Small sheet-metal shops that make boxes, cabinets and panels in aluminium and thin steel need to spot-weld them flat on a table. Large sheets are awkward to carry to a fixed welder, and many spots lie inside a box or under an inward flange. They need a table-type double-gun spot welder: the work stays where it is laid, and one operator guides either gun to the spot by hand. One gun serves open floors and spots beside walls; the other reaches under flanges.

Each machine is built to order for a single customer and stands indoors, among weld spatter and cooling water. A gun must stay where it is left, and must open if power or the emergency stop drops out. Changing a cap must not mean draining the machine.

The maker is a small builder of welding machines. It buys no moulds or casting patterns for this product.

| Need | Target or limit |
|---|---|
| Yearly volume | 60 |
| Work | up to 1,800 x 900 mm, every point in reach without turning it |
| Working height | 700 to 860 mm |
| Spots beside a wall | wall up to 200 mm high |
| Spots under a flange | 300 mm in from its edge, flange 250 mm above the table |
| Tip opening | at least 70 mm |
| Electrode force | 6,000 N maximum at each tip |
| Electrode caps | ISO 5821, 16 mm |
| Electricity | 380 V, three-phase, 80 kW for both guns |
| Works air and water | 7 bar; 3 bar |
| Overall height | at most 2,200 mm |
| Mass | at most 1,000 kg |

# The design

**Holding 6,000 N at arm's length**

The hard case is a full-force weld far out on the sheet. The work pushes the tip up with 6,000 N, and something has to hold it down without standing in the way of a box.

A fixed C-frame is stiff, but the sheet must then travel under it. An 1,800 mm sheet needs about 3,600 mm of table, and moving the work is what the customer wants to avoid. A bridge over the table carries the load well: 6,000 N in the middle of 2 m gives only 3 kN m. But its legs block loading from the ends, and two guns on one bridge cannot pass each other.

I choose two folding arms on one column behind the table. All their hinges are vertical, so the weld force runs parallel to the axes and cannot turn them. The arms need no motors or brakes. A phenolic pad under disc springs drags on each hinge: 325 N x 0.3 x 41 mm gives about 4 N m at the shoulder. Whether that keeps an arm where it is left, against its cables' pull, is to be tested, with stiffer springs if not.

The price is bending. The upright gun's arm is 580 + 670 = 1,250 mm long, so its shoulder bears 7.5 kN m. The inner link is 150 x 70 x 6 tube in S355, with 7.5 kN m / 88,000 mm3 = 85 MPa. The outer link is 110 x 60 x 6, with 4.0 kN m / 49,000 mm3 = 82 MPa. The column, 150 square with a 6 mm wall, sees 8.5 kN m from this gun, at worst across its corners, with about 75 MPa. Both guns stretched the same way make that 14 kN m and 125 MPa.

Against a yield of 355 that is easy, but the welds' fatigue is still to be worked out. Stiffness is harder. I estimate that the frame opens 16 to 20 mm at the tip under full force. The upright gun's piston therefore has 105 mm of stroke for 80 mm of opening, and the other gun also has about 25 mm in hand at its tip.

Each shoulder turns on two 33108 taper roller bearings in a hub 158 mm tall. Their pressure centres lie about 140 mm apart, so each takes 7.5 / 0.14 = 54 kN, against a static rating of 104. The elbows have 33008 bearings, which take 41 kN of 92. All four pins are 40 mm in 42CrMo4.

**How long the arms may be**

Folded to 128 degrees, the upright gun comes within 554 mm of its shoulder. The middle of the table lies 564 mm away, so it just gets there. With an 1,800 x 900 sheet in the middle of the table, its far front corner lies 1,327 mm away, 77 mm too far. If I add 77 mm to the outer link, the folded gun stops at 601 mm and loses the middle. I keep the middle. A full-size sheet must then be laid against the table's rear edge and its cabinet end, which brings that corner to 1,225 mm.

**The table as an electrode**

A lower electrode on an arm of its own would have to follow the gun under the sheet. I make the whole table top the lower electrode: a copper plate of 2,000 x 1,000 x 12 mm, 214 kg. A plate of 25 mm would need less support, but adds 232 kg and takes the machine past 1,000 kg. So 12 mm lies on 1 mm of phenolic, an 8 mm steel bed and a frame of 50 mm tube with five ribs. It is held from below by 26 screws in insulating sleeves, and its top stays clear.

Between ribs the bed can bear the upright gun without the copper's stiffness. In the middle of the 280 mm gap, 6,000 N spread by the copper over a circle of 30 mm bends it with about 2,020 N mm on each millimetre of width. That gives 2,020 / (8 x 8 / 6) = 189 MPa, and mild steel yields at 235. A bed of 3 mm would see over 1,300.

The column is welded into the base below the table, and two spines tie it to the front rails. The gun's lift and the table's load so meet within the frame.

**Two guns**

The upright gun needs 6,000 / 0.63 = 9,520 mm2 of piston at 6.3 bar. A single piston would be 110 mm, in practice the next standard bore of 125, and wider than the gun's body. Two pistons of 80 on one rod give 9,560 mm2 in a case 100 mm square. The rod floats in a T-slot, so the 30 mm ram and its two bronze bushes guide the tip, while a 12 mm rod keeps it from turning. A slim holder, 251 mm long, keeps the clamp and its nut above box walls.

No cylinder fits under a flange, so the second gun is a rocking horn. Its cylinder sits on top of a swivel and pulls up a rod that hangs in the hollow spindle. That lifts the horn's tail and presses its tip down. The post's foot is mitred, so that the horn leaves a finger 25 mm.

Two pistons of 100 pull 9,280 N at 6.3 bar. With the tip on the table the lever arms are 126 and 290 mm, which leaves 4,000 N. Larger pistons would reach 6,000, but the bent electrode would not stand it weld after weld. It is a 22 mm tube with a 6 mm wall, and on 6 mm of work 6,000 N x 43 mm / 1,001 mm3 = 258 MPa. At 4,000 N it sees 172. Soft copper would yield far below that, so the electrode is CuCr1Zr, bent in the soft state and then aged by a heat treater. The horn is brass, 45 x 50 mm, with about 95 MPa above its pivot hole. Phenolic bushes insulate it there and bear 19 MPa; those in the pull rod's link bear 24.

**Current, water and air**

A 40 kg transformer on a gun would make the arm too heavy to guide. Both stay in the base, and a water-cooled cable of 200 mm2 hangs under each arm on springs, with the hoses tied to it. Direct current from 1,000 Hz inverters suits this wide loop, whose inductance would choke alternating current. Each gun has its own 40 kVA channel: 40,000 / (1.73 x 380) = 61 A, so both run through a 160 A breaker.

Water runs in five branches between two ball valves, which are shut to change a cap. Each gun has its own air regulator and a spring-return valve, and a dead coil lifts the gun. The emergency stop drops the contactor and both valves. One trigger closes a tip through 80 mm at full force; a low-force approach must be added to protect the other hand. With the air off a gun sinks, so each has an acetal post to rest on. Control cables rise inside the column and arch over the joints.

**Making sixty a year**

Almost everything is sawn tube and cut plate, welded. Bearing seats are bored after welding, because the heat would pull them out of line. The head with both shoulders is a separate weldment, so it fits on a boring machine without the column. Four M16 screws and two dowels hold it. The grip housing and the pendant's corners are sintered from nylon powder, which needs no mould. Cylinders, bearings, transformers, switchgear and the pendant arm's joints are bought.

Assembly starts with the painted base. Transformers go in through the open rear, then the copper plate, manifolds, cabinet and pendant. The head is bolted on, each inner link is pinned to it, and each finished gun is pinned into its elbow fork. Eight screws free the rear panel for service.

**Check**

- Sixty a year: no moulds or patterns are needed; the hours per machine are still to be worked out.
- Reach: to be tested. The far front corner of a full-size sheet is in reach (1,225 mm against 1,250) only if the sheet is laid against the rear edge and the cabinet end; in the middle of the table it is out of reach of both guns. Close to the column only the horn gets in, and that is to be tried.
- Working height: met, 780 mm.
- Beside a wall: met where the gun can come in from an open side; with the tip on the table, the lowest nut is 256 mm up. Missed inside a closed box with walls above 80 mm: the tip lifts no higher, so it cannot cross them. The piston needs over 120 mm more stroke, and the drive has to be laid out anew to fit that under 2,200 mm.
- Under a flange: met at the horn's present 4,000 N; 300 mm in, horn and cheeks clear it by 26 mm, and by only about 5 if the arm springs up 20, an estimate to be measured.
- Tip opening: met, 80 mm at both guns.
- Force: the upright gun presses with 6,000 N at 6.3 bar before seal friction, which is to be measured, and the table bed bears that between ribs, with 189 MPa; beside its two openings for the busbars it is to be tested. Missed at the horn, 4,000 N. For 6,000 its rod must pull 6,000 x 290 / 126 = 13,800 N, which takes two pistons of 125 mm, a thicker bent electrode, and a horn and pivot worked out again without growing upward. The arm would then spring up 20 x 6,000 / 4,000 = 30 mm, more than the 26 under a flange or the 25 in hand at the tip, so arm and column must be half as stiff again.
- Caps: met on size, ISO 5821 B 16 x 20; their maker must confirm them for 6,000 N.
- Spatter and cooling water: the ram has a wiper and the bearings have seals; the cabinet's open air slots need a splash test, and baffles if water gets in.
- Electricity: met on rating, 122 A for both guns; heating is to be tested.
- Air: met, since 7 bar feeds regulators set to 6.3 at most. Water flow at 3 bar: to be tested.
- Height: met as drawn, 1,933 mm; to be worked out again with the upright gun's longer stroke.
- Mass: met by estimate, 896 kg as drawn, which leaves 104 for the stiffer arm and column and the larger cylinders.

Five places worry me. The table bed is weaker beside its openings for the busbars, and needs a load test there with the upright gun's 6,000 N, and further ribs if it yields. The base's 2 mm skins need the same load test, and the horn's pivot and link bushes need one with the horn's 4,000 N. The bent electrode has only about a tenth in hand against fatigue; the notch where the nose clamps it must be worked out too, and the tube thickened if that takes the rest. And an arm that springs up to 20 mm may let the tip wander on the sheet.

The model that follows still has the short lift, the weaker horn and the less stiff arm and column, and lacks the low-force approach. All of these must be put right before it is released for building.

design.py (build123d, millimetres) builds the pieces and their assembly, and ends with product, the parts list, where each made piece names the folder of its shop programs. Its other words: bodies: what moves as one, the first standing still; joins: how the copies of a body hold; joints: a tree, each at 0 in the pose drawn; stops: copies that meet at the end of a range; loops: pins that close a linkage; springs: their two ends; cables: drawn only; order: each copy with the way it comes from, and how far; show: about six seconds of the product at work; yearly: how many are made in a year; spec: the ratings, loads, sizes and flows of such a product; drives: what moves each axis; tools: tool points with their payload. Part 1 of 7:

FILE: design.py
"""Double-gun table spot welder: a copper table, one column, and two hand-guided arms with air-pressed guns.

+x runs from the operator's edge to the column, +y from the cabinet to the far end. A link's own x points along it.
"""

import math
from collections import namedtuple

from build123d import *


UP, DOWN, FORE, AFT, LEFT, RIGHT = (0, 0, 1), (0, 0, -1), (1, 0, 0), (-1, 0, 0), (0, 1, 0), (0, -1, 0)
LOW = (Align.CENTER, Align.CENTER, Align.MIN)
CUT = Mode.SUBTRACT
PITCH = {3: 0.5, 4: 0.7, 5: 0.8, 6: 1, 8: 1.25, 10: 1.5, 12: 1.75, 16: 2}  # ISO coarse threads
CLEARANCE = {3: 3.4, 4: 4.5, 5: 5.5, 6: 6.6, 8: 9, 10: 11, 16: 17.5}  # ISO 273, medium
G18, G14, G38, G12 = (9.728, 0.907), (13.157, 1.337), (16.662, 1.337), (20.955, 1.814)  # ISO 228 pipe threads: diameter, pitch
TIGHT, BUSH_SLACK = 0.1, 0.05  # a pressed bush is this much over its hole, and leaves its pin that much once it is in
RIVET_HOLE = 11  # for a blind rivet nut M8
RIVET_NUT_D = 8  # thread
RIVET_NUT_BODY = 10.9  # body diameter
RIVET_NUT_HEAD = 16  # head diameter
RIVET_NUT_HT = 1.5  # head thickness
RIVET_NUT_L = 20.5  # whole length before setting
RIVET_NUT_TL = 8  # threaded length, at the far end
RIVET_NUT_NECK = 9  # bore of the thin-walled neck
SEAT_GRIP = 0.02  # bearing seats: m5 on the spindle, N7 in hubs
DOWEL, DOWEL_L, DOWEL_FIT = 8, 20, 0.03  # ISO 8734; its holes are reamed this much under where it is pressed, and over where it slides
DRILL_POINT = 0.3  # length of a 118 degree point, in diameters

Bore = namedtuple("Bore", "at way d depth through pitch ream flat", defaults=(True, 0, False, False))


def sin(angle):
    return math.sin(math.radians(angle))


def cos(angle):
    return math.cos(math.radians(angle))


def tan(angle):
    return math.tan(math.radians(angle))


def clear(at, way, screw, depth):
    """A clearance hole for that screw."""
    return Bore(at, way, CLEARANCE[screw], depth)


def tapped(at, way, thread, depth, through=True, flat=False):
    """A tapped hole; thread is a coarse size, or (diameter, pitch). A flat one has no drill point."""
    d, pitch = thread if isinstance(thread, tuple) else (thread, PITCH[thread])
    return Bore(at, way, d, depth, through, pitch, flat=flat)


def core_of(bore):
    """The tap drill, and how deep it goes."""
    return round(bore.d - bore.pitch, 1), bore.depth + (0 if bore.through else 1.5 if bore.flat else 1.7) * bore.pitch


def riveted(at, way, wall):
    """A hole for a blind rivet nut."""
    return Bore(at, way, RIVET_HOLE, wall)


def corners(x, y):
    return [(-x, -y), (x, -y), (x, y), (-x, y)]


Gland = namedtuple("Gland", "thread stud flats height cable nut nut_height")
SMALL_GLAND, MAINS_GLAND = Gland(12, 8, 15, 21, 7, 18, 5), Gland(25, 9, 30, 30, 17, 32, 6)  # EN 62444

# Base
SKIN = 2
LEG, LEG_WALL = 70, 4
BASE_FRONT, BASE_REAR, BASE_HALF = -265, 730, 695
BASE_TOP, SILL = 709, 105
RAIL_H, RAIL_WALL = 50, 4
SPINE, SPINE_WALL = 100, 5
FOOT_L, FOOT_W, FOOT_T, FOOT_CORNER, FOOT_TOE, ANCHOR_HOLE, ANCHOR_EDGE = 150, 100, 12, 22, 55, 18, 22  # the hole takes an M16 anchor
DECK_FRONT, DECK_REAR, DECK_HALF, DECK_T, DECK_TOP = 505, 745, 775, 10, 766
DECK_UNDER = DECK_TOP - DECK_T
SHELF_W, SHELF_H, SHELF_T = 250, 45, 4
LEG_X = (BASE_FRONT + LEG / 2, BASE_REAR - LEG / 2)
LEG_Y = BASE_HALF - LEG / 2
LONG_RAIL, END_RAIL = 2 * (BASE_HALF - LEG), BASE_REAR - BASE_FRONT - 2 * LEG
RAIL_Z = (SILL + RAIL_H / 2, BASE_TOP - RAIL_H / 2)
REAR_RAIL_Z = (SILL + RAIL_H / 2, DECK_UNDER - RAIL_H / 2)
PANEL_SCREW_END = 60  # from a rear rail's ends
VENT_L, VENT_W, VENT_PITCH, VENT_ROWS, VENT_Z = 160, 8, 20, 8, 540

# Table
TABLE_L, TABLE_W, TABLE_T, TABLE_TOP = 2000, 1000, 12, 780
TABLE_TUBE, TABLE_TUBE_WALL, FRAME_INSET = 50, 3, 35
BED_T, INSULATION_T, BED_INSET = 8, 1, 6  # between ribs the bed bears 6,000 N without the copper's stiffness
RIB_PITCH, RIBS = 330, 5
SCREW_INSET, SCREWS_LONG, SCREWS_SHORT, TABLE_THREAD = 22, 9, 6, 8
SLEEVE_D, SLEEVE_FLANGE, SLEEVE_FLANGE_T = 9, 16, 2
FRAME_L, FRAME_W = TABLE_L - 2 * FRAME_INSET, TABLE_W - 2 * FRAME_INSET
BED_Z = BASE_TOP + TABLE_TUBE
TABLE_UNDER = TABLE_TOP - TABLE_T
EDGE_SCREWS = [((TABLE_W / 2 - SCREW_INSET) * (2 * i / (SCREWS_SHORT - 1) - 1), (TABLE_L / 2 - SCREW_INSET) * (2 * j / (SCREWS_LONG - 1) - 1))
               for i in range(SCREWS_SHORT) for j in range(SCREWS_LONG) if i in (0, SCREWS_SHORT - 1) or j in (0, SCREWS_LONG - 1)]

# Column and head
COLUMN, COLUMN_WALL, COLUMN_X, COLUMN_Y, COLUMN_TOP = 150, 6, 640, -108, 1422
COLUMN_PORT, COLUMN_PORT_Z = 24, 560  # the control cables' way in
GUSSET_T, GUSSET_H, GUSSET_FOOT, GUSSET_TIP, GUSSET_X = 20, 410, 45, 12, 630
STUB, STUB_WALL, STUB_L, STUB_Z = 35, 3, 105, 1058
PLATE_T, FLANGE, FLANGE_R, HEAD_BOLT = 20, 175, 15, 58
FACING, HEAD_SEAT, HEAD_DOWEL = 1, 178, 74  # flange and head plate are faced after welding and left bare
HEAD_POST, HEAD_CROWN, HEAD_PORT, DRIVER_HOLE = 110, 64, 24, 20
HEAD_POST_WALL, HEAD_SPIGOT, SPIGOT_PLAY, WELD_BEVEL, FLANGE_PORT = 30, 90, 1, 10, 40  # the post passes through the head plate and is welded on both sides
EAR_X, EAR_Y, JIG_HOLE_AT = -78, 150, (-105, 100)
FLANGE_T = PLATE_T - FACING
HEAD_Z = COLUMN_TOP + FLANGE_T - FACING
SPINE_L = COLUMN_X - COLUMN / 2 - BASE_FRONT - LEG
REAR_RAILS = {"left": (COLUMN_Y + COLUMN / 2, BASE_HALF - LEG), "right": (LEG - BASE_HALF, COLUMN_Y - COLUMN / 2)}

# Arm joints
Taper = namedtuple("Taper", "bore outside width cup roller rollers angle")
Pivot = namedtuple("Pivot", "hub z height bearing shoulder under")
BEARING_33008, BEARING_33108, BEARING_32010 = Taper(40, 68, 22, 18, 6.6, 22, 10.6), Taper(40, 75, 26, 20.5, 8.2, 19, 13.3), Taper(50, 80, 20, 15.5, 7.2, 24, 15.8)
SHOULDER = Pivot(hub=88, z=1462, height=158, bearing=BEARING_33108, shoulder=66, under=PLATE_T)  # a weld puts 54 kN on each bearing, of a static rating of 104
ELBOW = Pivot(hub=80, z=1483, height=114, bearing=BEARING_33008, shoulder=61, under=25)  # 41 kN, of 92
PIN_D, PIN_JOURNAL, PIN_THREAD, PIN_NUT, PIN_NOSE, PIN_PROUD, PIN_PLAY = 40, 48, 30, 45, 3, 4, 0.02  # the cones slide on, and the nuts clamp them to the spacer
HUB_GAP, WASHER_T, NUT_T, FINE, LEAD_IN = 2, 4, 7, 1.5, 0.5
SUPPORT_D, SUPPORT_T, SHIELD_T, SPACER_BORE, SPACER_D = 50, 2.5, 0.3, 41, 47  # DIN 988 washer, Nilos ring and the spacer between the cones
GREASE_DEPTH, SPANNER_HOLE = 58, 5
DRAG_D, DRAG_PAD_L, DRAG_STACK, DRAG_SCREW = 10, 8, 4.6, 12  # a pad under eight disc springs drags with about 4 N m
BUFFER_D, BUFFER_H, BUFFER_THREAD, BUFFER_STUD = 25, 20, 10, 6
CROWN_Z = SHOULDER.z + SHOULDER.height + HUB_GAP

# Links
LINK_Z, LINK_WALL = 1540, 6
INNER, INNER_H, INNER_W = 580, 150, 70
LEFT_OUTER, RIGHT_OUTER, OUTER_H, OUTER_W = 670, 460, 110, 60
FORK_W, FORK_GAP, FORK_BRIDGE, FORK_R = 80, 75, 35, 10
SHOULDER_BUFFER, ELBOW_SWING = 80, 128  # folded so far, the vertical gun reaches the middle of the table
ELBOW_BUFFER_T, ELBOW_BUFFER_H, ELBOW_BUFFER_SEAT, ELBOW_BUFFER_SCREW = 25, 80, 10, 22
INNER_EYES, LEFT_EYE, RIGHT_EYE = (215, 385), 340, 230
INNER_CLIPS, OUTER_CLIP, CLIP_END, CLIP_SIDE, SPLITTER_END = (160, 440), 130, 95, 11, 123
LEFT_VALVE, RIGHT_VALVE = 450, 285
VALVE_L, VALVE_H, VALVE_T, VALVE_HOLES, VALVE_OUTLET, VALVE_EXHAUST = 67, 35, 22, (11, -13), 11.25, 19.5  # 5/2 valve, G1/4

LEFT_SHOULDER, LEFT_ELBOW = 50, 83
RIGHT_SHOULDER, RIGHT_ELBOW, SWIVEL, HORN_TILT = -67, -69, -156, 5
PENDANT_SWING, PENDANT_TURN = 112, 88

# Electrodes: ISO 5821 caps of 16 on a 1:10 taper
STROKE = 80  # from a raised tip to the table
LEFT_STROKE, RIGHT_STROKE = 105, 45  # of the pistons: each can follow its tip 25 further, for an arm springs up to 20 and a cap wears
CAP_D, CAP_L, CAP_FACE, CAP_TAPER, CAP_SEAT = 16, 20, 6, 12, 8
SHANK_L, SHANK_THREAD, SHANK_STUD, SHANK_BORE, SHANK_AF, SHANK_FLAT = 25, 12, 12, 7.5, 14, 10
POST_FOOT, POST_TIP = 36, 30  # parking posts

# Vertical gun
LEFT_TIP_Z = 842
BLOCK, BLOCK_WALL, BLOCK_Z, BLOCK_TOP, GUN_PLATE_T, GUN_PLATE = 100, 6, 1464, 1614, 12, 116
Ram = namedtuple("Ram", "side height bolts rod ports screw out slots slot")
LEFT_CYLINDER = Ram(side=100, height=307, bolts=36, rod=25, ports=(52, 172, 250), screw=200, out=18, slots=[(x, y) for x in (-20, 20) for y in (-50, 50)], slot=6)
RIGHT_CYLINDER = Ram(side=114, height=142, bolts=44.5, rod=25, ports=(22, 124), screw=140, out=8, slots=[(-57, 0), (57, 0)], slot=9)
CYLINDER_SEAM, CUSHION_Z, ROD_THREAD, ROD_STUD = 184, 275, 16, 20
LEFT_DROP = LEFT_TIP_Z - TABLE_TOP
LEFT_CYLINDER_Z = BLOCK_TOP + GUN_PLATE_T
LEFT_ROD_Z = LEFT_CYLINDER_Z - LEFT_CYLINDER.out - (STROKE - LEFT_DROP)
ROD_HEAD, ROD_NECK, ROD_NECK_L = 6, 14, 8  # the left rod's end is grooved, and floats in a T-slot of the yoke
YOKE_X, YOKE_W, YOKE_H, YOKE_FLOOR, T_SLOT, T_SLOT_H, T_SLOT_NECK = (-20, 42), 40, 28, 15.5, 28, 6.5, 16.5
YOKE_SEAT, GUIDE_SEAT, SPRING_PIN, LOCATING_PLAY, WINDOW_PLAY = 20, 14, 5, 0.02, 4  # ram and guide rod stand in reamed seats
YOKE_Z = LEFT_ROD_Z - YOKE_FLOOR
RAM_D, GUIDE_D, GUIDE_X, GUIDE_L = 30, 12, 33, 225
GUIDE_SLEEVE, GUIDE_SLEEVE_Z, GUIDE_SLEEVE_L, GUIDE_FLANGE, GUIDE_FLANGE_T, GUIDE_SCREW = 45, 1360, 125, 90, 10, 25
RAM_BUSH, RAM_BUSH_L, GUIDE_BUSH, GUIDE_GRIP, GUIDE_PLAY, WIPER_T = 38, 30, 16, 0.04, 0.3, 5  # the guide rod only keeps the ram from turning
CLAMP_Z, CLAMP_H, CLAMP_REAR, CLAMP_L, CLAMP_W = 1120, 90, -28, 65, 55
CUP_D, CUP_L, CUP_FLOOR, CUP_RIM, RAM_KNURL, TOMMY_HOLE = 36, 35, 4, 2, 26, 6
SLIT, SLIT_SAW, SLIT_AT, CLAMP_SCREW_X, CLAMP_SCREW_Z = 2, 80, (46, 83), 27, (64, 81)
PORT_Z, WATER_WAY, INNER_TUBE, INNER_TUBE_WALL, TUBE_SEAT = (44, 31), 10, 6, 1, 6.1  # supply and return
HOLDER_D, HOLDER_NECK, HOLDER_STUD, HOLDER_ENTRY, HOLDER_NUT, HOLDER_NUT_T = 32, 18, 44, 18, 41, 22
HOLDER_THREAD = (HOLDER_D, FINE)  # it runs out on the full diameter: the tip's side force bends it with 80 MPa
HOLDER_TAPER = (22, 26, 70, 24)  # top of the neck, the cone's foot and top, its small diameter
HOLDER_Z = LEFT_TIP_Z + CAP_L + SHANK_L
HOLDER_L = CLAMP_Z + HOLDER_ENTRY - HOLDER_Z
RAM_L = YOKE_Z - (CLAMP_Z + CLAMP_H - CUP_L + CUP_FLOOR)
BAR_T, RISER_Z, RISER_L, RISER_BOLT_Z, RISER_LUG_Z = 12, 1140, 170, 1158, 1290
STANDOFF_D, STANDOFF_WALL, STANDOFF_L, STANDOFF_Z = 40, 3, 55, (1484, 1546)
GRIP_PLATE_W, GRIP_PLATE_T, GRIP_PLATE_Z, GRIP_PLATE_H = 55, 10, 1456, 118
GRIP_BOX, GRIP_WALL, GRIP_BACK, GRIP_FLOOR, GRIP_Z = (90, 60, 72), 3, 8, 8, 1458
GRIP_X, GRIP_D, GRIP_L, GRIP_SCREWS, COVER_T, COVER_SCREW = 40, 36, 113, [(-17, 56), (17, 56), (0, 22)], 2, (24, 30)
DISPLAY, DISPLAY_Z, TRIGGER_Z, TRIGGER_D = (34, 18), 13, -15, 12
GRIP_BACK_X = BLOCK / 2 + STANDOFF_L + GRIP_PLATE_T

# Horizontal gun
HOUSING, HOUSING_Z, HOUSING_H, HOUSING_SHOULDER, HOUSING_STEP, HOUSING_SEAT = 110, 1482, 122, 74, 5, 38
SPINDLE_Z, SPINDLE_FLANGE_T, SPINDLE_LAND, SPINDLE_SEAL, SPINDLE_THREAD = 1468, 12, 60, 8, 45
HOUSING_LAND = BEARING_32010.bore + 2 * HUB_GAP  # it guides the drag pad
SPINDLE_NUT, SPINDLE_NUT_T, SPINDLE_WAY, SPINDLE_MOUTH = 65, 10, 25, (35, 91)  # the pull rod hangs free in it
STOP_R, STOP_DEPTH, STOP_PLAY, SWIVEL_SWING = 47.5, 5, 0.5, 170
RIGHT_PLATE = 120
POST, POST_WALL, POST_Z, POST_CLIPS, POST_CLIP_Y = 60, 6, 1078, (1430, 1300), -15
POST_MITRE = 21  # its end rises to the rear, so that the horn leaves a finger 25 mm (EN ISO 13854)
CHEEK_T, CHEEK_TOP, CHEEK_NOSE, CHEEK_THROAT, CHEEK_THROAT_Z = 10, 1105, 22, 25, 1018
LEVER, PIVOT_Z, HORN_REACH, RIGHT_TIP_Z = 130, 980, 450, 833
HORN_W, HORN_H, HORN_UNDER, HORN_TAIL, HORN_NOSE = 45, 50, -31, -270, 262
TAIL_X = -250  # so far back, the handle's block stays 27 from the post at the end of the stroke
HORN_RIDGE, NOSE_H, WATER_Z, HORN_PORTS = 60, 32, -15, (88, 40)  # the ports lie far enough apart for either elbow to be screwed in past the other
HORN_BORE, WATER_SEAT, WATER_SEAT_END = 19.5, 19, 72
PLUG_BODY, PLUG_X, PLUG_COLLAR, PLUG_COLLAR_T, PLUG_SEAL_AT = 18.8, 52, 21, 4, 6  # a long plug parts the two ports and carries the inner tube; the electrode holds its collar
PLUG_WAY, PLUG_WAIST_L, PLUG_PORT, FLARE_D, FLARE_T, TUBE_GRIP = 12, 12, 8, 10, 1, 0.1  # the soft inner tube is drawn into the plug
PLUG_RING, ELECTRODE_RING, RING_CORD, RING_GROOVE, RING_STRETCH, ELECTRODE_SEAL_AT = 15, 18, 2, 2.65, 0.8, 3  # O-rings
SLOT_L, SLOT_W, SLOT_R, SLOT_DEPTH, SLOT_DRAIN = 60, 29, 6.5, 42, 8  # the live horn stays clear of the earthed link to the end of the stroke
SLOT_WALL = (HORN_W - SLOT_W) / 2
HORN_PIN, PIVOT_BUSH, PIVOT_FLANGE, LINK_BUSH, LINK_FLANGE, LINK_FLANGE_T, SIDE_PLAY = 16, 22, 32, 22, 30, 1.8, 0.5  # both pairs of bushes bear under 25 MPa
HORN_PIN_PLAY, HORN_PIN_TIGHT, CLIP_PLAY, CLIP_GROOVE, CLIP_SLOT, CLIP_T, PIN_HEAD, PIN_HEAD_T = 0.04, 0.04, 0.3, 15.2, 1.1, 1, 22, 3  # DIN 471, 16
SHIMS, PIN_SHIM = 3, (16, 22, 1)  # DIN 988; as many go behind the circlip as the welded cheeks leave room for
HORN_PIN_GRIP = POST + 2 * CHEEK_T + SHIMS * PIN_SHIM[2]
PULL_LINK_W, PULL_LINK_T, PULL_LINK_FOOT, PULL_LINK_TOP, PULL_LINK_CORNER, PULL_LINK_THREAD = 30, 25, 17, 48, 6, 24
PULL_ROD, PULL_ROD_L, PULL_ROD_STUD, PULL_ROD_TOMMY = 20, 466, 36, 12
BALL_D, BALL_DROP, BALL_NECK, BALL_HEX, BALL_HEX_T = 18, 17, 11, 24, 6  # a ball joint lets the pull rod turn and lean under the piston rod
BALL_SOCKET, BALL_SOCKET_L, BALL_MOUTH = 32, 35, 13
ELECTRODE_D, ELECTRODE_WALL, ELECTRODE_BEND, ELECTRODE_R, SOCKET_DEPTH, SOCKET_PLAY = 22, 6, 73, 44, 42, 0.03
RING_LEAD, RING_LEAD_ANGLE = 1.5, 20  # ISO 3601-2: the socket's mouth leads the electrode's O-ring in
NOSE_SLIT, NOSE_SAW, NOSE_SAW_AT, NOSE_SCREW_X, NOSE_SCREW_Y = 1.5, 63, (240, 40), (241, 254), 17  # the slit nose clamps the electrode
TUBE_SOCKET = 22.225  # a 7/8 inch reamer leaves a tube of 22 room for its tolerance
HANDLE_BLOCK, HANDLE_BLOCK_W, HANDLE_BLOCK_H, HANDLE_Y, HANDLE_Z = 35, 60, 50, 22, 31
HANDLE_D, HANDLE_WALL, HANDLE_STRAIGHT, HANDLE_BEND, HANDLE_R, HANDLE_GRIP, SWITCH_AT = 22, 2, 58, 16, 66, 100, 47
SPRING_Z, SPRING_D, SPRING_WIRE = 1340, 12, 1.5
RIGHT_CYLINDER_Z = HOUSING_Z + HOUSING_H + GUN_PLATE_T
HORN_TOP = HORN_UNDER + HORN_H
TIP_X = (HORN_REACH - LEVER) * cos(HORN_TILT) + (PIVOT_Z - RIGHT_TIP_Z) * sin(HORN_TILT)  # along the horn
TIP_Z = (HORN_REACH - LEVER) * sin(HORN_TILT) - (PIVOT_Z - RIGHT_TIP_Z) * cos(HORN_TILT)
ELECTRODE_RUN = TIP_X - (WATER_Z - TIP_Z) / tan(ELECTRODE_BEND) - ELECTRODE_R * tan(ELECTRODE_BEND / 2) - (HORN_NOSE - SOCKET_DEPTH)
ELECTRODE_LEG = (WATER_Z - TIP_Z) / sin(ELECTRODE_BEND) - ELECTRODE_R * tan(ELECTRODE_BEND / 2) - CAP_L - SHANK_L


def horn_tilt(tip_z):
    """How far the horn dips when its tip is at that height."""
    return math.degrees(math.asin((PIVOT_Z - tip_z) / math.hypot(TIP_X, TIP_Z)) - math.atan2(-TIP_Z, TIP_X))


RAISED_TILT = horn_tilt(TABLE_TOP + STROKE)
RAISED_BALL_Z = RIGHT_CYLINDER_Z - RIGHT_CYLINDER.out - RIGHT_STROKE - BALL_DROP
PULL_LENGTH = math.hypot(LEVER * (1 - cos(RAISED_TILT)), RAISED_BALL_Z - PIVOT_Z - LEVER * sin(RAISED_TILT))  # from the ball to the link's pin, as the rod's lower thread sets it


def ball_z(tilt):
    """Height of the ball at that dip."""
    return PIVOT_Z + LEVER * sin(tilt) + math.sqrt(PULL_LENGTH**2 - (LEVER * (1 - cos(tilt))) ** 2)


def pulled_tilt(pull):
    """How far the horn dips when the rod has risen so far."""
    rise = BALL_Z + pull - PIVOT_Z
    span = math.hypot(LEVER, rise)
    return math.degrees(math.atan2(rise, LEVER) - math.acos((span**2 + LEVER**2 - PULL_LENGTH**2) / (2 * span * LEVER)))


BALL_Z = ball_z(HORN_TILT)
PULL_TOUCH, PULL_UP = ball_z(horn_tilt(TABLE_TOP)) - BALL_Z, RAISED_BALL_Z - BALL_Z  # the rod's travel that lowers the tip to the table, or lifts it
PULL_DOWN = PULL_UP + RIGHT_STROKE

# Weld circuit
CABLE_X, CABLE_SPREAD, HOSE_SPREAD = 628, 295, 180
CABLE_Y, HOSE_Y = (COLUMN_Y + CABLE_SPREAD, COLUMN_Y - CABLE_SPREAD), (COLUMN_Y + HOSE_SPREAD, COLUMN_Y - HOSE_SPREAD)
WELD_CABLE, HOSE, AIR_TUBE, CONTROL_CABLE = 37, 16, 8, 7
MAINS_CORE, BRANCH_CORE, PRIMARY_CORE, MAINS_EARTH, BRANCH_EARTH = 14, 11, 9, 10, 8  # single cores of 50, 25 and 16 mm2, and earths of 25 and 16
COLLAR_D, COLLAR_H, COLLAR_FLANGE, COLLAR_BORE, WALL_HOLE = 70, 58, 80, 45, 56
WALL_BUSH_L, WALL_BUSH_FLANGE, WALL_BUSH_T, WALL_BUSH_BORE, BARB = 18, 62, 3, 50, 0.35
LUG_D, LUG_PAD, LUG_T, LUG_NECK, LUG_BARB, LUG_BARB_D, LUG_SOCKET = 32, 62, 16, 20, 28, 29, 24  # for a 200 mm2 rope in a 28.6 hose
LUG_HOLE, LUG_PITCH, LUG_SKEW = 14, 24, 40
LUG_MIDDLE, LUG_L = LUG_HOLE + LUG_PITCH / 2, LUG_PAD + LUG_NECK + LUG_BARB
TRANSFORMER, TRANSFORMER_FOOT, TRANSFORMER_BOLT, PAD_T = (375, 170, 240), 230, (150, 100), 15
TRANSFORMER_X = CABLE_X - LUG_T / 2 - PAD_T - TRANSFORMER[0] / 2
PLUS_Z, MINUS_X, TRANSFORMER_PORT = 145, -130, (120, 50)  # from the middle of its base
BAR_W, BUSBAR_X, BUSBAR_Z, BUSBAR_FOOT, BUSBAR_R, BUSBAR_BOLT = 80, 376, 540, 110, 24, 20
BUSBAR_SCREWS = [(x, y) for x in (-95, -55) for y in (-26, 0, 26)]
SHUNT_R = 30
SHELF_Z = SILL + RAIL_H
SHUNT_Z = SHELF_Z + TRANSFORMER[2] + PAD_T

# Cabinet: its own x runs to the rear, y up and z out through the door
CABINET_W, CABINET_H, CABINET_D, CABINET_T, CABINET_R, CABINET_LIP, DOOR_D = 520, 635, 253, 1.5, 1.5, 20, 21
CABINET_X, CABINET_Z, HANGER_T, HANGER_L, HANGER_H, HANGER_BOLT = 32, 65, 12, 55, 30, 19
HANGERS = [(-1, 80), (-1, 685), (1, 126), (1, 680)]  # side, height
BLANK, BLANK_AT, BLANK_EDGE, PLUGS, PLUG_Y, PLUG_D = (205, 150), (462, 127), 7, (62, 122, 182), 192, 22
CABINET_PORTS, CABINET_PORT_Y = (-110, 0, 110), 130
BACKPLATE, BACKPLATE_Y, BACKPLATE_T, BOSS_D, BOSS_H, BOSS_EDGE = (460, 440), 385, 5, 20, 10, 12
INVERTER, INVERTER_AT, INVERTER_SCREW = (160, 190, 170), ((-105, -115), (105, -115)), (88, 80)
DIN_L, DIN_AT, DIN_SCREW = 320, (-65, 120), 152  # EN 60715 rail, 35 x 7.5
MODULES = {"Breaker": (-172, 76, 130, 70), "Power supply": (-111, 40, 110, 110), "Contactor": (-55, 70, 140, 152), "Safety relay": (-4, 22.5, 100, 115), "PLC": (46, 72, 90, 80)}  # x, width, height, depth
POLE_PITCH = 24
BOARD, BOARD_AT, BOARD_SCREW, BOARD_T, SPACER_L = (120, 90), (162, 120), (55, 40), 1.6, 10
BOARD_PLUGS = {"PLC": -21, "relay": 25, "supply": 46, "pendant": -34, "left arm": -6, "right arm": 16, "flow": 31.5, "pressure": 43.5}  # three above and five below
HINGE_D, HINGE_L, HINGE_OUT, HINGE_BACK, HINGE_LEAF, HINGE_Y = 10, 50, 6, 6, 20, (110, 525)
LOCK_X, LOCK_Y, LOCK, LOCK_HOLE, LOCK_SCREW = -200, 313, (34, 142, 10), 20, (55, -52)
HOOD_X, HOOD_Z, HOOD_W, HOOD_H, HOOD_D, HOOD_SLOPE = 520, 197, 200, 85, 60, 30
MAINS_BLOCK, MAINS_Y, MAINS_SCREW, MAINS_NECK = (190, 50, 40), 50, 88, (160, 30)
MAINS_PITCH, MAINS_CLAMP = 42, (24, 12)  # each core rises through a gland of its own, straight into its clamp
MAINS_POLES = [MAINS_PITCH * (k - 1.5) for k in range(4)]  # three phases, then the earth
HOOD_FLOOR_T, HOOD_GAP = 2, 0.5
EARTH_AT = (590, 404)
CABINET_EARTH, DOOR_EARTH, HOOD_EARTH, CHASSIS_EARTH = (-50, 88), (190, 90), (MAINS_POLES[3], 60), (0, 10)
FAN, FAN_T, FAN_BORE, FAN_SCREW, FAN_AT = 120, 25, 115.6, 52.5, (520, 150)  # in the rear side wall
AIR_SLOT, AIR_SLOT_PITCH, FAN_SLOTS, INLET_SLOT, INLET_Y, INLET_ROWS = 4, 7, 15, 140, 50, 6  # too narrow for a finger
CABINET_BACK = -BASE_HALF - SKIN - HANGER_T
BACKPLATE_FACE = CABINET_T + BOSS_H + BACKPLATE_T

# Air and water
MANIFOLD, MANIFOLD_L, MANIFOLD_Z, MANIFOLD_X, MANIFOLD_BORE = 40, 175, 175, (540, 600), 15  # supply and return
MANIFOLD_INLET, MANIFOLD_SCREWS, OUTLETS = 30, (75, 145), [25 + 28 * k for k in range(5)]
COCK_L, COCK_BALL_AT, COCK_AF, COCK_BORE, COCK_BALL, COCK_STEM, COCK_NECK, COCK_H, COCK_GRIP = 48, 24, 25, 10, 14, 5, 19, 28, 26  # ball valves shut both mains while a cap is changed
AIR_UNIT_AT, AIR_UNIT_SCREW, AIR_PORT_AT, AIR_PORT = (590, 560), 60, (420, 520), 40

# Pendant: its own x points the way that it faces
PENDANT_AT, PENDANT_ARM, PENDANT_Z = (635, 356), 390, 1095
PENDANT_D, PENDANT_W, PENDANT_H, PROFILE, PROFILE_WALL, PANEL_T, PANEL_RECESS = 130, 280, 300, 25, 3, 3, 2
CORNER_R, CORNER_NECK, CORNER_PLUG, CORNER_LUG, PANEL_SCREW, GLUE_GAP = 9, 4, 15, 22, 7, 0.25
SCREEN, SCREEN_BEZEL, SCREEN_CUTOUT, SCREEN_SCREW, SCREEN_Z = (155, 88), (204, 150), (180, 126), (96, 69), 176
BUTTON_Z, BUTTON_Y, BUTTON_HOLE = 63, (-90, -30, 30, 90), 22.3  # IEC 60947-5-1 operators
LEGEND_W, LEGEND_DROP, LEGEND_T = 29, 27, 1
KEY_SWITCH_D, KEY_SWITCH_AT, KEY_BEZEL_T = 12, (48, -9), 2  # in the lower right corner; it locks the settings
KEY_HEAD, KEY_HEAD_AT, KEY_EYE, KEY_EYE_AT, KEY_RING, KEY_WIRE = 22, 19, 5, 24, 18, 1.2
RAIL_D, RAIL_OUT, RAIL_FORE, RAIL_L, BRACKET_H, BRACKET_Z, BRACKET_X = 20, 200, 62, 236, 30, (52, 248), (-5, 35)
RAIL_PLAY, RAIL_SCREW_SEAT = 0.4, 13
JOINT_D, JOINT_FLANGE, JOINT_FLANGE_T, JOINT_SCREW, JOINT_SLANT, JOINT_TOP = 88, 116, 12, (25, 44), 16, 108
ARM_W, ARM_H, ARM_WALL, ARM_Z, SOCKET_WALL, SOCKET_X, SOCKET_L = 60, 70, 4, 842, 5, (110, 295), 40
NECK_D, NECK_Z, NECK_H, COUPLING, COUPLING_SCREW, PENDANT_PORT, DECK_PORT = 74, 965, 25, 80, 29, 20, 30
ELBOW_SCREW_Z, COUPLING_SCREW_Z = (915, 950), (1012, 1053)
SWING_RANGE, TURN_RANGE = (-5, 90), (-90, 90)

# Frames
HEAD = Pos(COLUMN_X, COLUMN_Y)
L_INNER = HEAD * Pos(EAR_X, EAR_Y) * Rot(Z=LEFT_SHOULDER)
L_OUTER = L_INNER * Pos(INNER, 0) * Rot(Z=LEFT_ELBOW)
L_GUN = L_OUTER * Pos(LEFT_OUTER, 0)
R_INNER = HEAD * Pos(EAR_X, -EAR_Y) * Rot(Z=RIGHT_SHOULDER)
R_OUTER = R_INNER * Pos(INNER, 0) * Rot(Z=RIGHT_ELBOW)
R_GUN = R_OUTER * Pos(RIGHT_OUTER, 0)
R_POST = R_GUN * Rot(Z=SWIVEL)
HORN = R_POST * Pos(LEVER, 0, PIVOT_Z) * Rot(Y=HORN_TILT)
HORN_TIP = HORN * Pos(TIP_X, 0, TIP_Z) * Rot(Y=ELECTRODE_BEND - 90)
HANDLE_FOOT = HORN * Pos(TAIL_X, 0, HORN_TOP + LUG_T)
HANDLE = HANDLE_FOOT * Pos(HANDLE_BLOCK / 2, HANDLE_Y, HANDLE_Z) * Rot(Z=180)
CLAMP = L_GUN * Pos(0, 0, CLAMP_Z)
GRIP = L_GUN * Pos(GRIP_BACK_X, 0, GRIP_Z)
TRANSFORMERS = [Pos(TRANSFORMER_X, y, SHELF_Z) for y in CABLE_Y]
CABINET = Pos(CABINET_X, CABINET_BACK, CABINET_Z) * Rot(X=90)
CHASSIS = CABINET * Pos(0, BACKPLATE_Y, BACKPLATE_FACE)
DOOR = CABINET * Pos(0, 0, CABINET_D)
HOOD = Pos(HOOD_X, -BASE_HALF - SKIN, HOOD_Z) * Rot(X=90)
MANIFOLDS = [Pos(x, BASE_HALF - MANIFOLD / 2, MANIFOLD_Z) for x in MANIFOLD_X]
AIR_UNIT = Pos(AIR_UNIT_AT[0], BASE_HALF + SKIN, AIR_UNIT_AT[1])
P_ARM = Pos(*PENDANT_AT) * Rot(Z=PENDANT_SWING)
PENDANT = P_ARM * Pos(PENDANT_ARM, 0, PENDANT_Z) * Rot(Z=PENDANT_TURN)
PANEL_X = PENDANT_D / 2 - PANEL_RECESS


def facing(at, way, x=None):
    """A place whose z points that way."""
    return Plane(origin=at, x_dir=x, z_dir=way).location


FACE = PENDANT * facing((PANEL_X, 0, 0), FORE, LEFT)
COVER = GRIP * facing((GRIP_BOX[0], 0, GRIP_BOX[2] / 2), FORE, LEFT)
VALVES = [L_OUTER * facing((LEFT_VALVE, -OUTER_W / 2, LINK_Z), RIGHT, FORE), R_OUTER * facing((RIGHT_VALVE, OUTER_W / 2 + VALVE_T, LINK_Z), RIGHT, FORE)]
LUGS = [  # the pad's -x face lies on the conductor, on the horn its +x face, and the cable leaves along z
    *[place * Pos(CABLE_X - TRANSFORMER_X, 0, PLUS_Z - LUG_MIDDLE) for place in TRANSFORMERS],
    L_GUN * facing((CLAMP_REAR - BAR_T - LUG_T / 2, LUG_MIDDLE, RISER_LUG_Z), RIGHT, AFT),
    HORN * Pos(TAIL_X, 0, HORN_TOP + LUG_T / 2) * Rot(Z=LUG_SKEW) * facing((LUG_MIDDLE, 0, 0), AFT, DOWN),
]


# Features that many pieces share; each works on the part that is being built
def block(x, y, z, mode=Mode.ADD):
    with Locations((sum(x) / 2, sum(y) / 2, sum(z) / 2)):
        Box(abs(x[1] - x[0]), abs(y[1] - y[0]), abs(z[1] - z[0]), mode=mode)


def peg(at, way, d, length, mode=Mode.ADD):
    with Locations(facing(at, way)):
        Cylinder(d / 2, length, align=LOW, mode=mode)


def pad(plane, width, height, radius, length, mode=Mode.ADD):
    """A rounded rectangle, extruded."""
    with BuildSketch(plane) as outline:
        RectangleRounded(width, height, radius)
    extrude(outline.sketch, amount=length, dir=plane.z_dir, mode=mode)


def prism(plane, points, length, mode=Mode.ADD):
    with BuildSketch(plane) as outline:
        Polygon(*points, align=None)
    extrude(outline.sketch, amount=length, dir=plane.z_dir, mode=mode)


def hexagon(z, flats, height, mode=Mode.ADD):
    with BuildSketch(Plane.XY.offset(z)) as outline:
        RegularPolygon(flats / 2, 6, major_radius=False)
    extrude(outline.sketch, amount=height, mode=mode)


def spin(*points, mode=Mode.ADD):
    """A half section, as (diameter, z), revolved about z."""
    with BuildSketch(Plane.XZ) as half:
        Polygon(*[(d / 2, z) for d, z in points], align=None)
    revolve(half.sketch, axis=Axis.Z, mode=mode)


def tube_radius(wall):
    return 1.6 * wall


def box_tube(plane, width, height, wall, length):
    pad(plane, width, height, tube_radius(wall), length)
    pad(plane, width - 2 * wall, height - 2 * wall, tube_radius(wall) - wall, length, CUT)


def drill(bores):
    for bore in bores:
        d, depth = core_of(bore) if bore.pitch else (bore.d, bore.depth)
        peg(bore.at, bore.way, bore.d, bore.depth, CUT)
        if not bore.through:
            with Locations(facing(bore.at, bore.way)):
                Cylinder(d / 2, depth, align=LOW, mode=CUT)
                if not bore.flat:
                    with Locations((0, 0, depth)):
                        Cone(d / 2, 0, DRILL_POINT * d, align=LOW, mode=CUT)


def point(frame, *xyz):
    return (frame * Pos(*xyz)).position


def heading(frame, way):
    return point(frame, *way) - frame.position


def head_on(bore, lift=0):
    """Where the head of a screw in that hole lies."""
    return facing(Vector(bore.at) - Vector(bore.way) * lift, -Vector(bore.way))


# Base
FRONT_LEG_HOLES = [riveted((CABINET_X - CABINET_W / 2 - HANGER_BOLT - LEG_X[0], -LEG / 2, z - FOOT_T), LEFT, LEG_WALL) for side, z in HANGERS if side < 0]
END_RAIL_HOLES = [riveted((CABINET_X + CABINET_W / 2 + HANGER_BOLT - BASE_FRONT - LEG, -LEG / 2, HANGERS[2][1] - RAIL_Z[0]), LEFT, RAIL_WALL)]
REAR_RAIL_HOLES = {side: [tapped((x, -LEG / 2, 0), LEFT, 4, RAIL_WALL) for x in (PANEL_SCREW_END, b - a - PANEL_SCREW_END)] for side, (a, b) in REAR_RAILS.items()}
PANEL_SCREWS = [(y, z) for a, b in REAR_RAILS.values() for y in (a + PANEL_SCREW_END, b - PANEL_SCREW_END) for z in REAR_RAIL_Z]
DECK_HOLES = [tapped(tuple(point(P_ARM, x, y, DECK_T)), DOWN, 6, DECK_T) for x, y in corners(*JOINT_SCREW)]
SHELF_BOLTS = [(TRANSFORMER_X - BASE_FRONT - LEG + x, y) for x, y in corners(*TRANSFORMER_BOLT)]
SHELF_HOLES = [riveted((x, y, 0), DOWN, SHELF_T) for x, y in SHELF_BOLTS]


def make_foot():
    with BuildPart() as foot:
        with BuildSketch():
            with Locations((FOOT_L / 2 - FOOT_TOE - LEG / 2, 0)):
                plan = Rectangle(FOOT_L, FOOT_W)
            chamfer(plan.vertices().group_by(Axis.X)[0], FOOT_CORNER)
            with Locations((ANCHOR_EDGE - FOOT_TOE - LEG / 2, 0)):
                Circle(ANCHOR_HOLE / 2, mode=CUT)
        extrude(amount=FOOT_T)
    return foot.part


def make_front_leg():
    with BuildPart() as leg:
        box_tube(Plane.XY, LEG, LEG, LEG_WALL, BASE_TOP - FOOT_T)
        drill(FRONT_LEG_HOLES)
    return leg.part


def make_rear_leg():
    with BuildPart() as leg:
        box_tube(Plane.XY, LEG, LEG, LEG_WALL, DECK_UNDER - FOOT_T)
    return leg.part


def rail(length, holes=()):
    with BuildPart() as tube:
        box_tube(Plane.YZ, LEG, RAIL_H, RAIL_WALL, length)
        drill(holes)
    return tube.part


def make_front_rail():
    return rail(LONG_RAIL)


def make_end_rail():
    return rail(END_RAIL, END_RAIL_HOLES)


def make_left_rear_rail():
    return rail(REAR_RAILS["left"][1] - REAR_RAILS["left"][0], REAR_RAIL_HOLES["left"])


def make_right_rear_rail():
    return rail(REAR_RAILS["right"][1] - REAR_RAILS["right"][0], REAR_RAIL_HOLES["right"])


def make_lower_spine():
    return rail(SPINE_L)


def make_upper_spine():
    with BuildPart() as spine:
        box_tube(Plane.YZ, SPINE, SPINE, SPINE_WALL, SPINE_L)
    return spine.part


def make_shelf():
    """A channel that carries a transformer."""
    with BuildPart() as shelf:
        section = Plane.YZ.shift_origin((0, 0, -SHELF_H))
        pad(section, SHELF_W, 2 * SHELF_H, 2 * SHELF_T, END_RAIL)
        pad(section, SHELF_W - 2 * SHELF_T, 2 * (SHELF_H - SHELF_T), SHELF_T, END_RAIL, CUT)
        split(bisect_by=Plane.XY.offset(-SHELF_H))
        drill(SHELF_HOLES)
    return shelf.part


def skin_outline(a, b):
    """A side of the base between the outer faces of two legs; it covers their flats down to the feet."""
    r = tube_radius(LEG_WALL)
    return [(a + r, FOOT_T), (a + LEG - r, FOOT_T), (a + LEG - r, SILL), (b - LEG + r, SILL), (b - LEG + r, FOOT_T), (b - r, FOOT_T), (b - r, BASE_TOP), (a + r, BASE_TOP)]


def make_front_skin():
    with BuildPart() as skin:
        prism(Plane.XY, skin_outline(-BASE_HALF, BASE_HALF), SKIN)
    return skin.part


def end_skin(holes, windows=()):
    with BuildPart() as skin:
        prism(Plane.XY, skin_outline(BASE_FRONT, BASE_REAR), SKIN)
        block((DECK_FRONT, BASE_REAR - tube_radius(LEG_WALL)), (BASE_TOP, DECK_UNDER), (0, SKIN))
        drill([Bore((x, z, 0), UP, d, SKIN) for x, z, d in holes])
        for x, z, width, height in windows:
            pad(Plane((x, z, 0)), width, height, 3, SKIN, CUT)
    return skin.part


def make_left_skin():
    return end_skin([*[(x, MANIFOLD_Z + MANIFOLD_INLET, 32) for x in MANIFOLD_X], *[(x, MANIFOLD_Z + z, CLEARANCE[6]) for x in MANIFOLD_X for z in MANIFOLD_SCREWS],
                     *[(AIR_UNIT_AT[0] + x, AIR_UNIT_AT[1], CLEARANCE[6]) for x in (-AIR_UNIT_SCREW, AIR_UNIT_SCREW)], (*AIR_PORT_AT, AIR_PORT)])


def make_right_skin():
    return end_skin([*[(CABINET_X + side * (CABINET_W / 2 + HANGER_BOLT), z, RIVET_NUT_HEAD + 3) for side, z in HANGERS], *[(CABINET_X + x, CABINET_Z + CABINET_PORT_Y, WALL_HOLE + 1) for x in CABINET_PORTS],
                     *[(HOOD_X + x, HOOD_Z + MAINS_Y, CLEARANCE[5]) for x in (-MAINS_SCREW, MAINS_SCREW)], (*EARTH_AT, CLEARANCE[6])],
                    [(HOOD_X, HOOD_Z + MAINS_Y, MAINS_NECK[0] + 2, MAINS_NECK[1] + 2)])


def make_rear_panel():
    with BuildPart() as panel:
        with BuildSketch():
            with Locations((0, (SILL + DECK_UNDER) / 2)):
                RectangleRounded(2 * (BASE_HALF - tube_radius(LEG_WALL)), DECK_UNDER - SILL - 4, 4)
            with Locations(*PANEL_SCREWS):
                Circle(CLEARANCE[5] / 2, mode=CUT)
            with Locations(*[(y, VENT_Z) for y in CABLE_Y]):
                with GridLocations(0, VENT_PITCH, 1, VENT_ROWS):
                    SlotOverall(VENT_L, VENT_W, mode=CUT)
        extrude(amount=SKIN)
    return panel.part


def make_deck():
    with BuildPart() as deck:
        with BuildSketch():
            with Locations(((DECK_FRONT + DECK_REAR) / 2, 0)):
                RectangleRounded(DECK_REAR - DECK_FRONT, 2 * DECK_HALF, 3)
            with Locations((COLUMN_X + 0.5, COLUMN_Y)):  # it lies against the column's front
                RectangleRounded(COLUMN + 1, COLUMN + 1, tube_radius(COLUMN_WALL), mode=CUT)
            with Locations(*[(CABLE_X, y) for y in CABLE_Y + HOSE_Y]):
                Circle(WALL_HOLE / 2, mode=CUT)
            with Locations(PENDANT_AT):
                Circle(DECK_PORT / 2, mode=CUT)
        extrude(amount=DECK_T)
        drill(DECK_HOLES)
    return deck.part


# Table
TABLE_HOLES = [tapped((x, y, 0), UP, 6, TABLE_THREAD, False, flat=True) for x, y in EDGE_SCREWS + [(BUSBAR_X + x, at + y) for at in CABLE_Y for x, y in BUSBAR_SCREWS]]
BUSBAR_HOLES = [*[clear((x, y, -BAR_T), UP, 6, BAR_T) for x, y in BUSBAR_SCREWS],
                *[tapped((BAR_T / 2, y, BUSBAR_Z + 2 * BUSBAR_BOLT + z - TABLE_UNDER), AFT, 10, BAR_T) for y, z in corners(BUSBAR_BOLT, BUSBAR_BOLT)]]


def frame_side(length):
    """Mitred at both ends; the outer face is the one at -y."""
    with BuildPart() as tube:
        box_tube(Plane.YZ.offset(-length / 2), TABLE_TUBE, TABLE_TUBE, TABLE_TUBE_WALL, length)
        for end in (-1, 1):
            split(bisect_by=Plane(origin=(end * (length - TABLE_TUBE) / 2, 0, 0), z_dir=(-end, -1, 0)))
    return tube.part


def make_frame_long_side():
    return frame_side(FRAME_L)


def make_frame_short_side():
    return frame_side(FRAME_W)


def make_table_rib():
    with BuildPart() as rib:
        box_tube(Plane.YZ.offset(TABLE_TUBE - FRAME_W / 2), TABLE_TUBE, TABLE_TUBE, TABLE_TUBE_WALL, FRAME_W - 2 * TABLE_TUBE)
    return rib.part


def table_layer(thickness):
    with BuildPart() as layer:
        with BuildSketch():
            RectangleRounded(TABLE_W - 2 * BED_INSET, TABLE_L - 2 * BED_INSET, 5)
            with Locations(*EDGE_SCREWS):
                Circle(SLEEVE_D / 2 + 0.75, mode=CUT)
            with Locations(*[(BUSBAR_X + (BAR_T / 2 - BUSBAR_FOOT) / 2, y) for y in CABLE_Y]):
                RectangleRounded(BUSBAR_FOOT + 34, BAR_W + 16, 22, mode=CUT)  # the busbars pass here
        extrude(amount=thickness)
    return layer.part


def make_table_bed():
    return table_layer(BED_T)


def make_table_insulation():
    return table_layer(INSULATION_T)


def make_table_plate():
    with BuildPart() as plate:
        pad(Plane.XY, TABLE_W, TABLE_L, 4, TABLE_T)
        drill(TABLE_HOLES)
    return plate.part


def make_busbar():
    """Hangs from the table plate, whose underside is z = 0."""
    with BuildPart() as bar:
        with BuildSketch(Plane.XZ) as side:
            Polygon((-BUSBAR_FOOT, 0), (-BUSBAR_FOOT, -BAR_T), (-BAR_T / 2, -BAR_T), (-BAR_T / 2, BUSBAR_Z - TABLE_UNDER), (BAR_T / 2, BUSBAR_Z - TABLE_UNDER), (BAR_T / 2, 0), align=None)
            fillet(side.vertices().sort_by_distance((BAR_T / 2, 0, 0))[0], BUSBAR_R + BAR_T / 2)
            fillet(side.vertices().sort_by_distance((-BAR_T / 2, -BAR_T, 0))[0], BUSBAR_R - BAR_T / 2)
        extrude(amount=BAR_W / 2, both=True)
        drill(BUSBAR_HOLES)
    return bar.part


def flanged_bush(bore, d, length, flange, thickness):
    """The flange stands on z = 0 and the sleeve points down."""
    with BuildPart() as bush:
        spin((bore, thickness), (flange, thickness), (flange, 0), (d, 0), (d, LEAD_IN - length), (d - LEAD_IN, -length), (bore, -length))
    return bush.part


def snap_spigot(sheet, length):
    """From the flange down the outside, over the barb behind that sheet, to the bore."""
    neck, barb, under = WALL_HOLE - 0.3, WALL_HOLE + 2 * BARB, -sheet - 0.2
    return [(neck, 0), (neck, under), (barb, under), (barb, under - 0.8), (WALL_HOLE - 2, under - 4), (WALL_HOLE - 2, -length), (WALL_BUSH_BORE, -length)]


def snap_bush(sheet):
    with BuildPart() as bush:
        spin((WALL_BUSH_BORE, WALL_BUSH_T), (WALL_BUSH_FLANGE, WALL_BUSH_T), (WALL_BUSH_FLANGE, 0), *snap_spigot(sheet, WALL_BUSH_L))
    return bush.part


def make_wall_bush():
    return snap_bush(CABINET_T)


def make_deck_bush():
    return snap_bush(DECK_T)

def make_cable_collar():
    with BuildPart() as collar:
        spin((COLLAR_BORE, 5), (WALL_BUSH_BORE, 0), *reversed(snap_spigot(DECK_T, WALL_BUSH_L)), (COLLAR_FLANGE, 0), (COLLAR_FLANGE, 8), (COLLAR_D, 8),
             (COLLAR_D, COLLAR_H - 4), (COLLAR_D - 8, COLLAR_H), (COLLAR_BORE + 6, COLLAR_H), (COLLAR_BORE, COLLAR_H - 3))
    return collar.part


def parking_post(height):
    """A gun's tip rests on it while the air is off."""
    with BuildPart() as post:
        spin((0, 0), (POST_FOOT, 0), (POST_FOOT, height / 3), (POST_TIP, height - 2), (POST_TIP - 4, height), (0, height))
    return post.part


def make_table_post():
    return parking_post(LEFT_TIP_Z - TABLE_TOP)


def make_deck_post():
    return parking_post(RIGHT_TIP_Z - 1 - DECK_TOP)


# Column and head
def hub_end(pivot):
    """The radius at which a drag pad presses on a hub's end."""
    return (pivot.hub + pivot.bearing.outside) / 4


def drag_holes(at, way, wall, past=0):
    """The tap drill's hole guides pad and springs, and the screw sits behind them. Into a bore it runs on past the wall."""
    screw = tapped(at, way, DRAG_SCREW, wall + HUB_GAP - DRAG_PAD_L - 1)
    return [Bore(at, way, core_of(screw)[0], wall + past), screw]


COLUMN_HOLES = [Bore((-COLUMN / 2, 0, COLUMN_PORT_Z - SILL), FORE, COLUMN_PORT, COLUMN_WALL)]
FLANGE_HOLES = [*[tapped((x, y, FLANGE_T), DOWN, 16, FLANGE_T) for x, y in corners(HEAD_BOLT, HEAD_BOLT)],
                *[Bore((0, side * HEAD_DOWEL, FLANGE_T), DOWN, DOWEL - DOWEL_FIT, DOWEL_L / 2, False, ream=True) for side in (-1, 1)]]
JIG_HOLES = [Bore((JIG_HOLE_AT[0], side * JIG_HOLE_AT[1], PLATE_T), DOWN, 8, PLATE_T) for side in (-1, 1)]  # they hold the head for welding and boring
HEAD_PLATE_HOLES = [*[clear((x, y, PLATE_T), DOWN, 16, PLATE_T) for x, y in corners(HEAD_BOLT, HEAD_BOLT)], *JIG_HOLES]
HEAD_DOWEL_HOLES = [Bore((0, side * HEAD_DOWEL, FACING), UP, DOWEL + DOWEL_FIT, FLANGE_T, ream=True) for side in (-1, 1)]
EARS = [(EAR_X, EAR_Y), (EAR_X, -EAR_Y)]
EAR_EDGE = math.degrees(math.atan2(-EAR_Y, -EAR_X) + math.acos((SHOULDER.hub / 2 - HEAD_CROWN) / math.hypot(EAR_X, EAR_Y)))  # the way that the left ear's rear edge faces
BUFFER_LEAD = math.degrees(math.acos((SHOULDER.hub + BUFFER_D) / 2 / SHOULDER_BUFFER))
SHOULDER_SWING = (EAR_EDGE - BUFFER_LEAD, 180 + BUFFER_LEAD)  # of the left arm; the right one mirrors it
SHOULDER_DRAGS = [(x, y - math.copysign(hub_end(SHOULDER), y), CROWN_Z - HUB_GAP) for x, y in EARS]
CROWN_HOLES = [*[Bore((-HEAD_BOLT, y, PLATE_T), DOWN, DRIVER_HOLE, PLATE_T) for y in (-HEAD_BOLT, HEAD_BOLT)], Bore((0, 0, PLATE_T), DOWN, HEAD_PORT, PLATE_T), *JIG_HOLES,
               *[bore for x, y, _ in SHOULDER_DRAGS for bore in drag_holes((x, y, PLATE_T), DOWN, PLATE_T)]]


def make_column():
    with BuildPart() as column:
        box_tube(Plane.XY, COLUMN, COLUMN, COLUMN_WALL, COLUMN_TOP - SILL)
        drill(COLUMN_HOLES)
    return column.part


def make_gusset():
    with BuildPart() as gusset:
        prism(Plane.XY, [(0, 0), (GUSSET_FOOT, 0), (GUSSET_TIP, GUSSET_H), (0, GUSSET_H)], GUSSET_T)
    return gusset.part


def make_column_stub():
    with BuildPart() as stub:
        box_tube(Plane.YZ, STUB, STUB, STUB_WALL, STUB_L)
    return stub.part


def make_column_flange():
    with BuildPart() as flange:
        pad(Plane.XY, FLANGE, FLANGE, FLANGE_R, FLANGE_T)
        peg((0, 0, 0), UP, FLANGE_PORT, FLANGE_T, CUT)
        drill(FLANGE_HOLES)
    return flange.part


def head_plate(pin, holes, flanged):
    r, c, s = SHOULDER.hub / 2, cos(EAR_EDGE), sin(EAR_EDGE)
    half = [(HEAD_CROWN * c, HEAD_CROWN * s), (EAR_X + r * c, EAR_Y + r * s), (EAR_X - r, EAR_Y)]
    with BuildPart() as plate:
        with BuildSketch():
            Polygon(*half, *[(x, -y) for x, y in reversed(half)], align=None)
            Circle(HEAD_CROWN)
            if flanged:
                RectangleRounded(FLANGE, FLANGE, FLANGE_R)
                Circle((HEAD_SPIGOT + SPIGOT_PLAY) / 2, mode=CUT)
            with Locations(*EARS):
                Circle(r)
                Circle(pin / 2, mode=CUT)
        extrude(amount=PLATE_T)
        if flanged:
            block((EAR_X - r, FLANGE / 2), (-HEAD_SEAT / 2, HEAD_SEAT / 2), (0, FACING), CUT)
        drill(holes)
    return plate.part


def make_head_plate():
    return head_plate(PIN_D, HEAD_PLATE_HOLES + HEAD_DOWEL_HOLES, True)


def make_crown_plate():
    return head_plate(PIN_JOURNAL, CROWN_HOLES, False)


def round_tube(d, wall, length):
    with BuildPart() as tube:
        Cylinder(d / 2, length, align=LOW)
        Cylinder(d / 2 - wall, length, align=LOW, mode=CUT)
    return tube.part


def make_head_post():
    """Its shoulder stands on z = 0; the spigot ends short of the head plate's seat."""
    bore, top, end = HEAD_POST - 2 * HEAD_POST_WALL, CROWN_Z - HEAD_Z - PLATE_T, 2 * FACING - PLATE_T
    with BuildPart() as post:
        spin((bore, end), (HEAD_SPIGOT - 2 * WELD_BEVEL, end), (HEAD_SPIGOT, end + WELD_BEVEL), (HEAD_SPIGOT, 0), (HEAD_POST, 0), (HEAD_POST, top), (bore, top))
    return post.part


# Shoulders and elbows
PIN_INSET = SUPPORT_T - HUB_GAP  # from a hub's end to the pin's shoulder, or to the support washer


def seat_depth(pivot):
    """From a hub's end to the shoulder behind its bearing."""
    return PIN_INSET + SHIELD_T + pivot.bearing.width


def pin_lengths(pivot):
    """From the pin's shoulder: up to its top, down to the end of the shank, and down to the end of the thread."""
    under = pivot.height - PIN_INSET + HUB_GAP + pivot.under
    return SUPPORT_T + PLATE_T + PIN_PROUD, under - 2, under + WASHER_T + 2 * NUT_T + 2
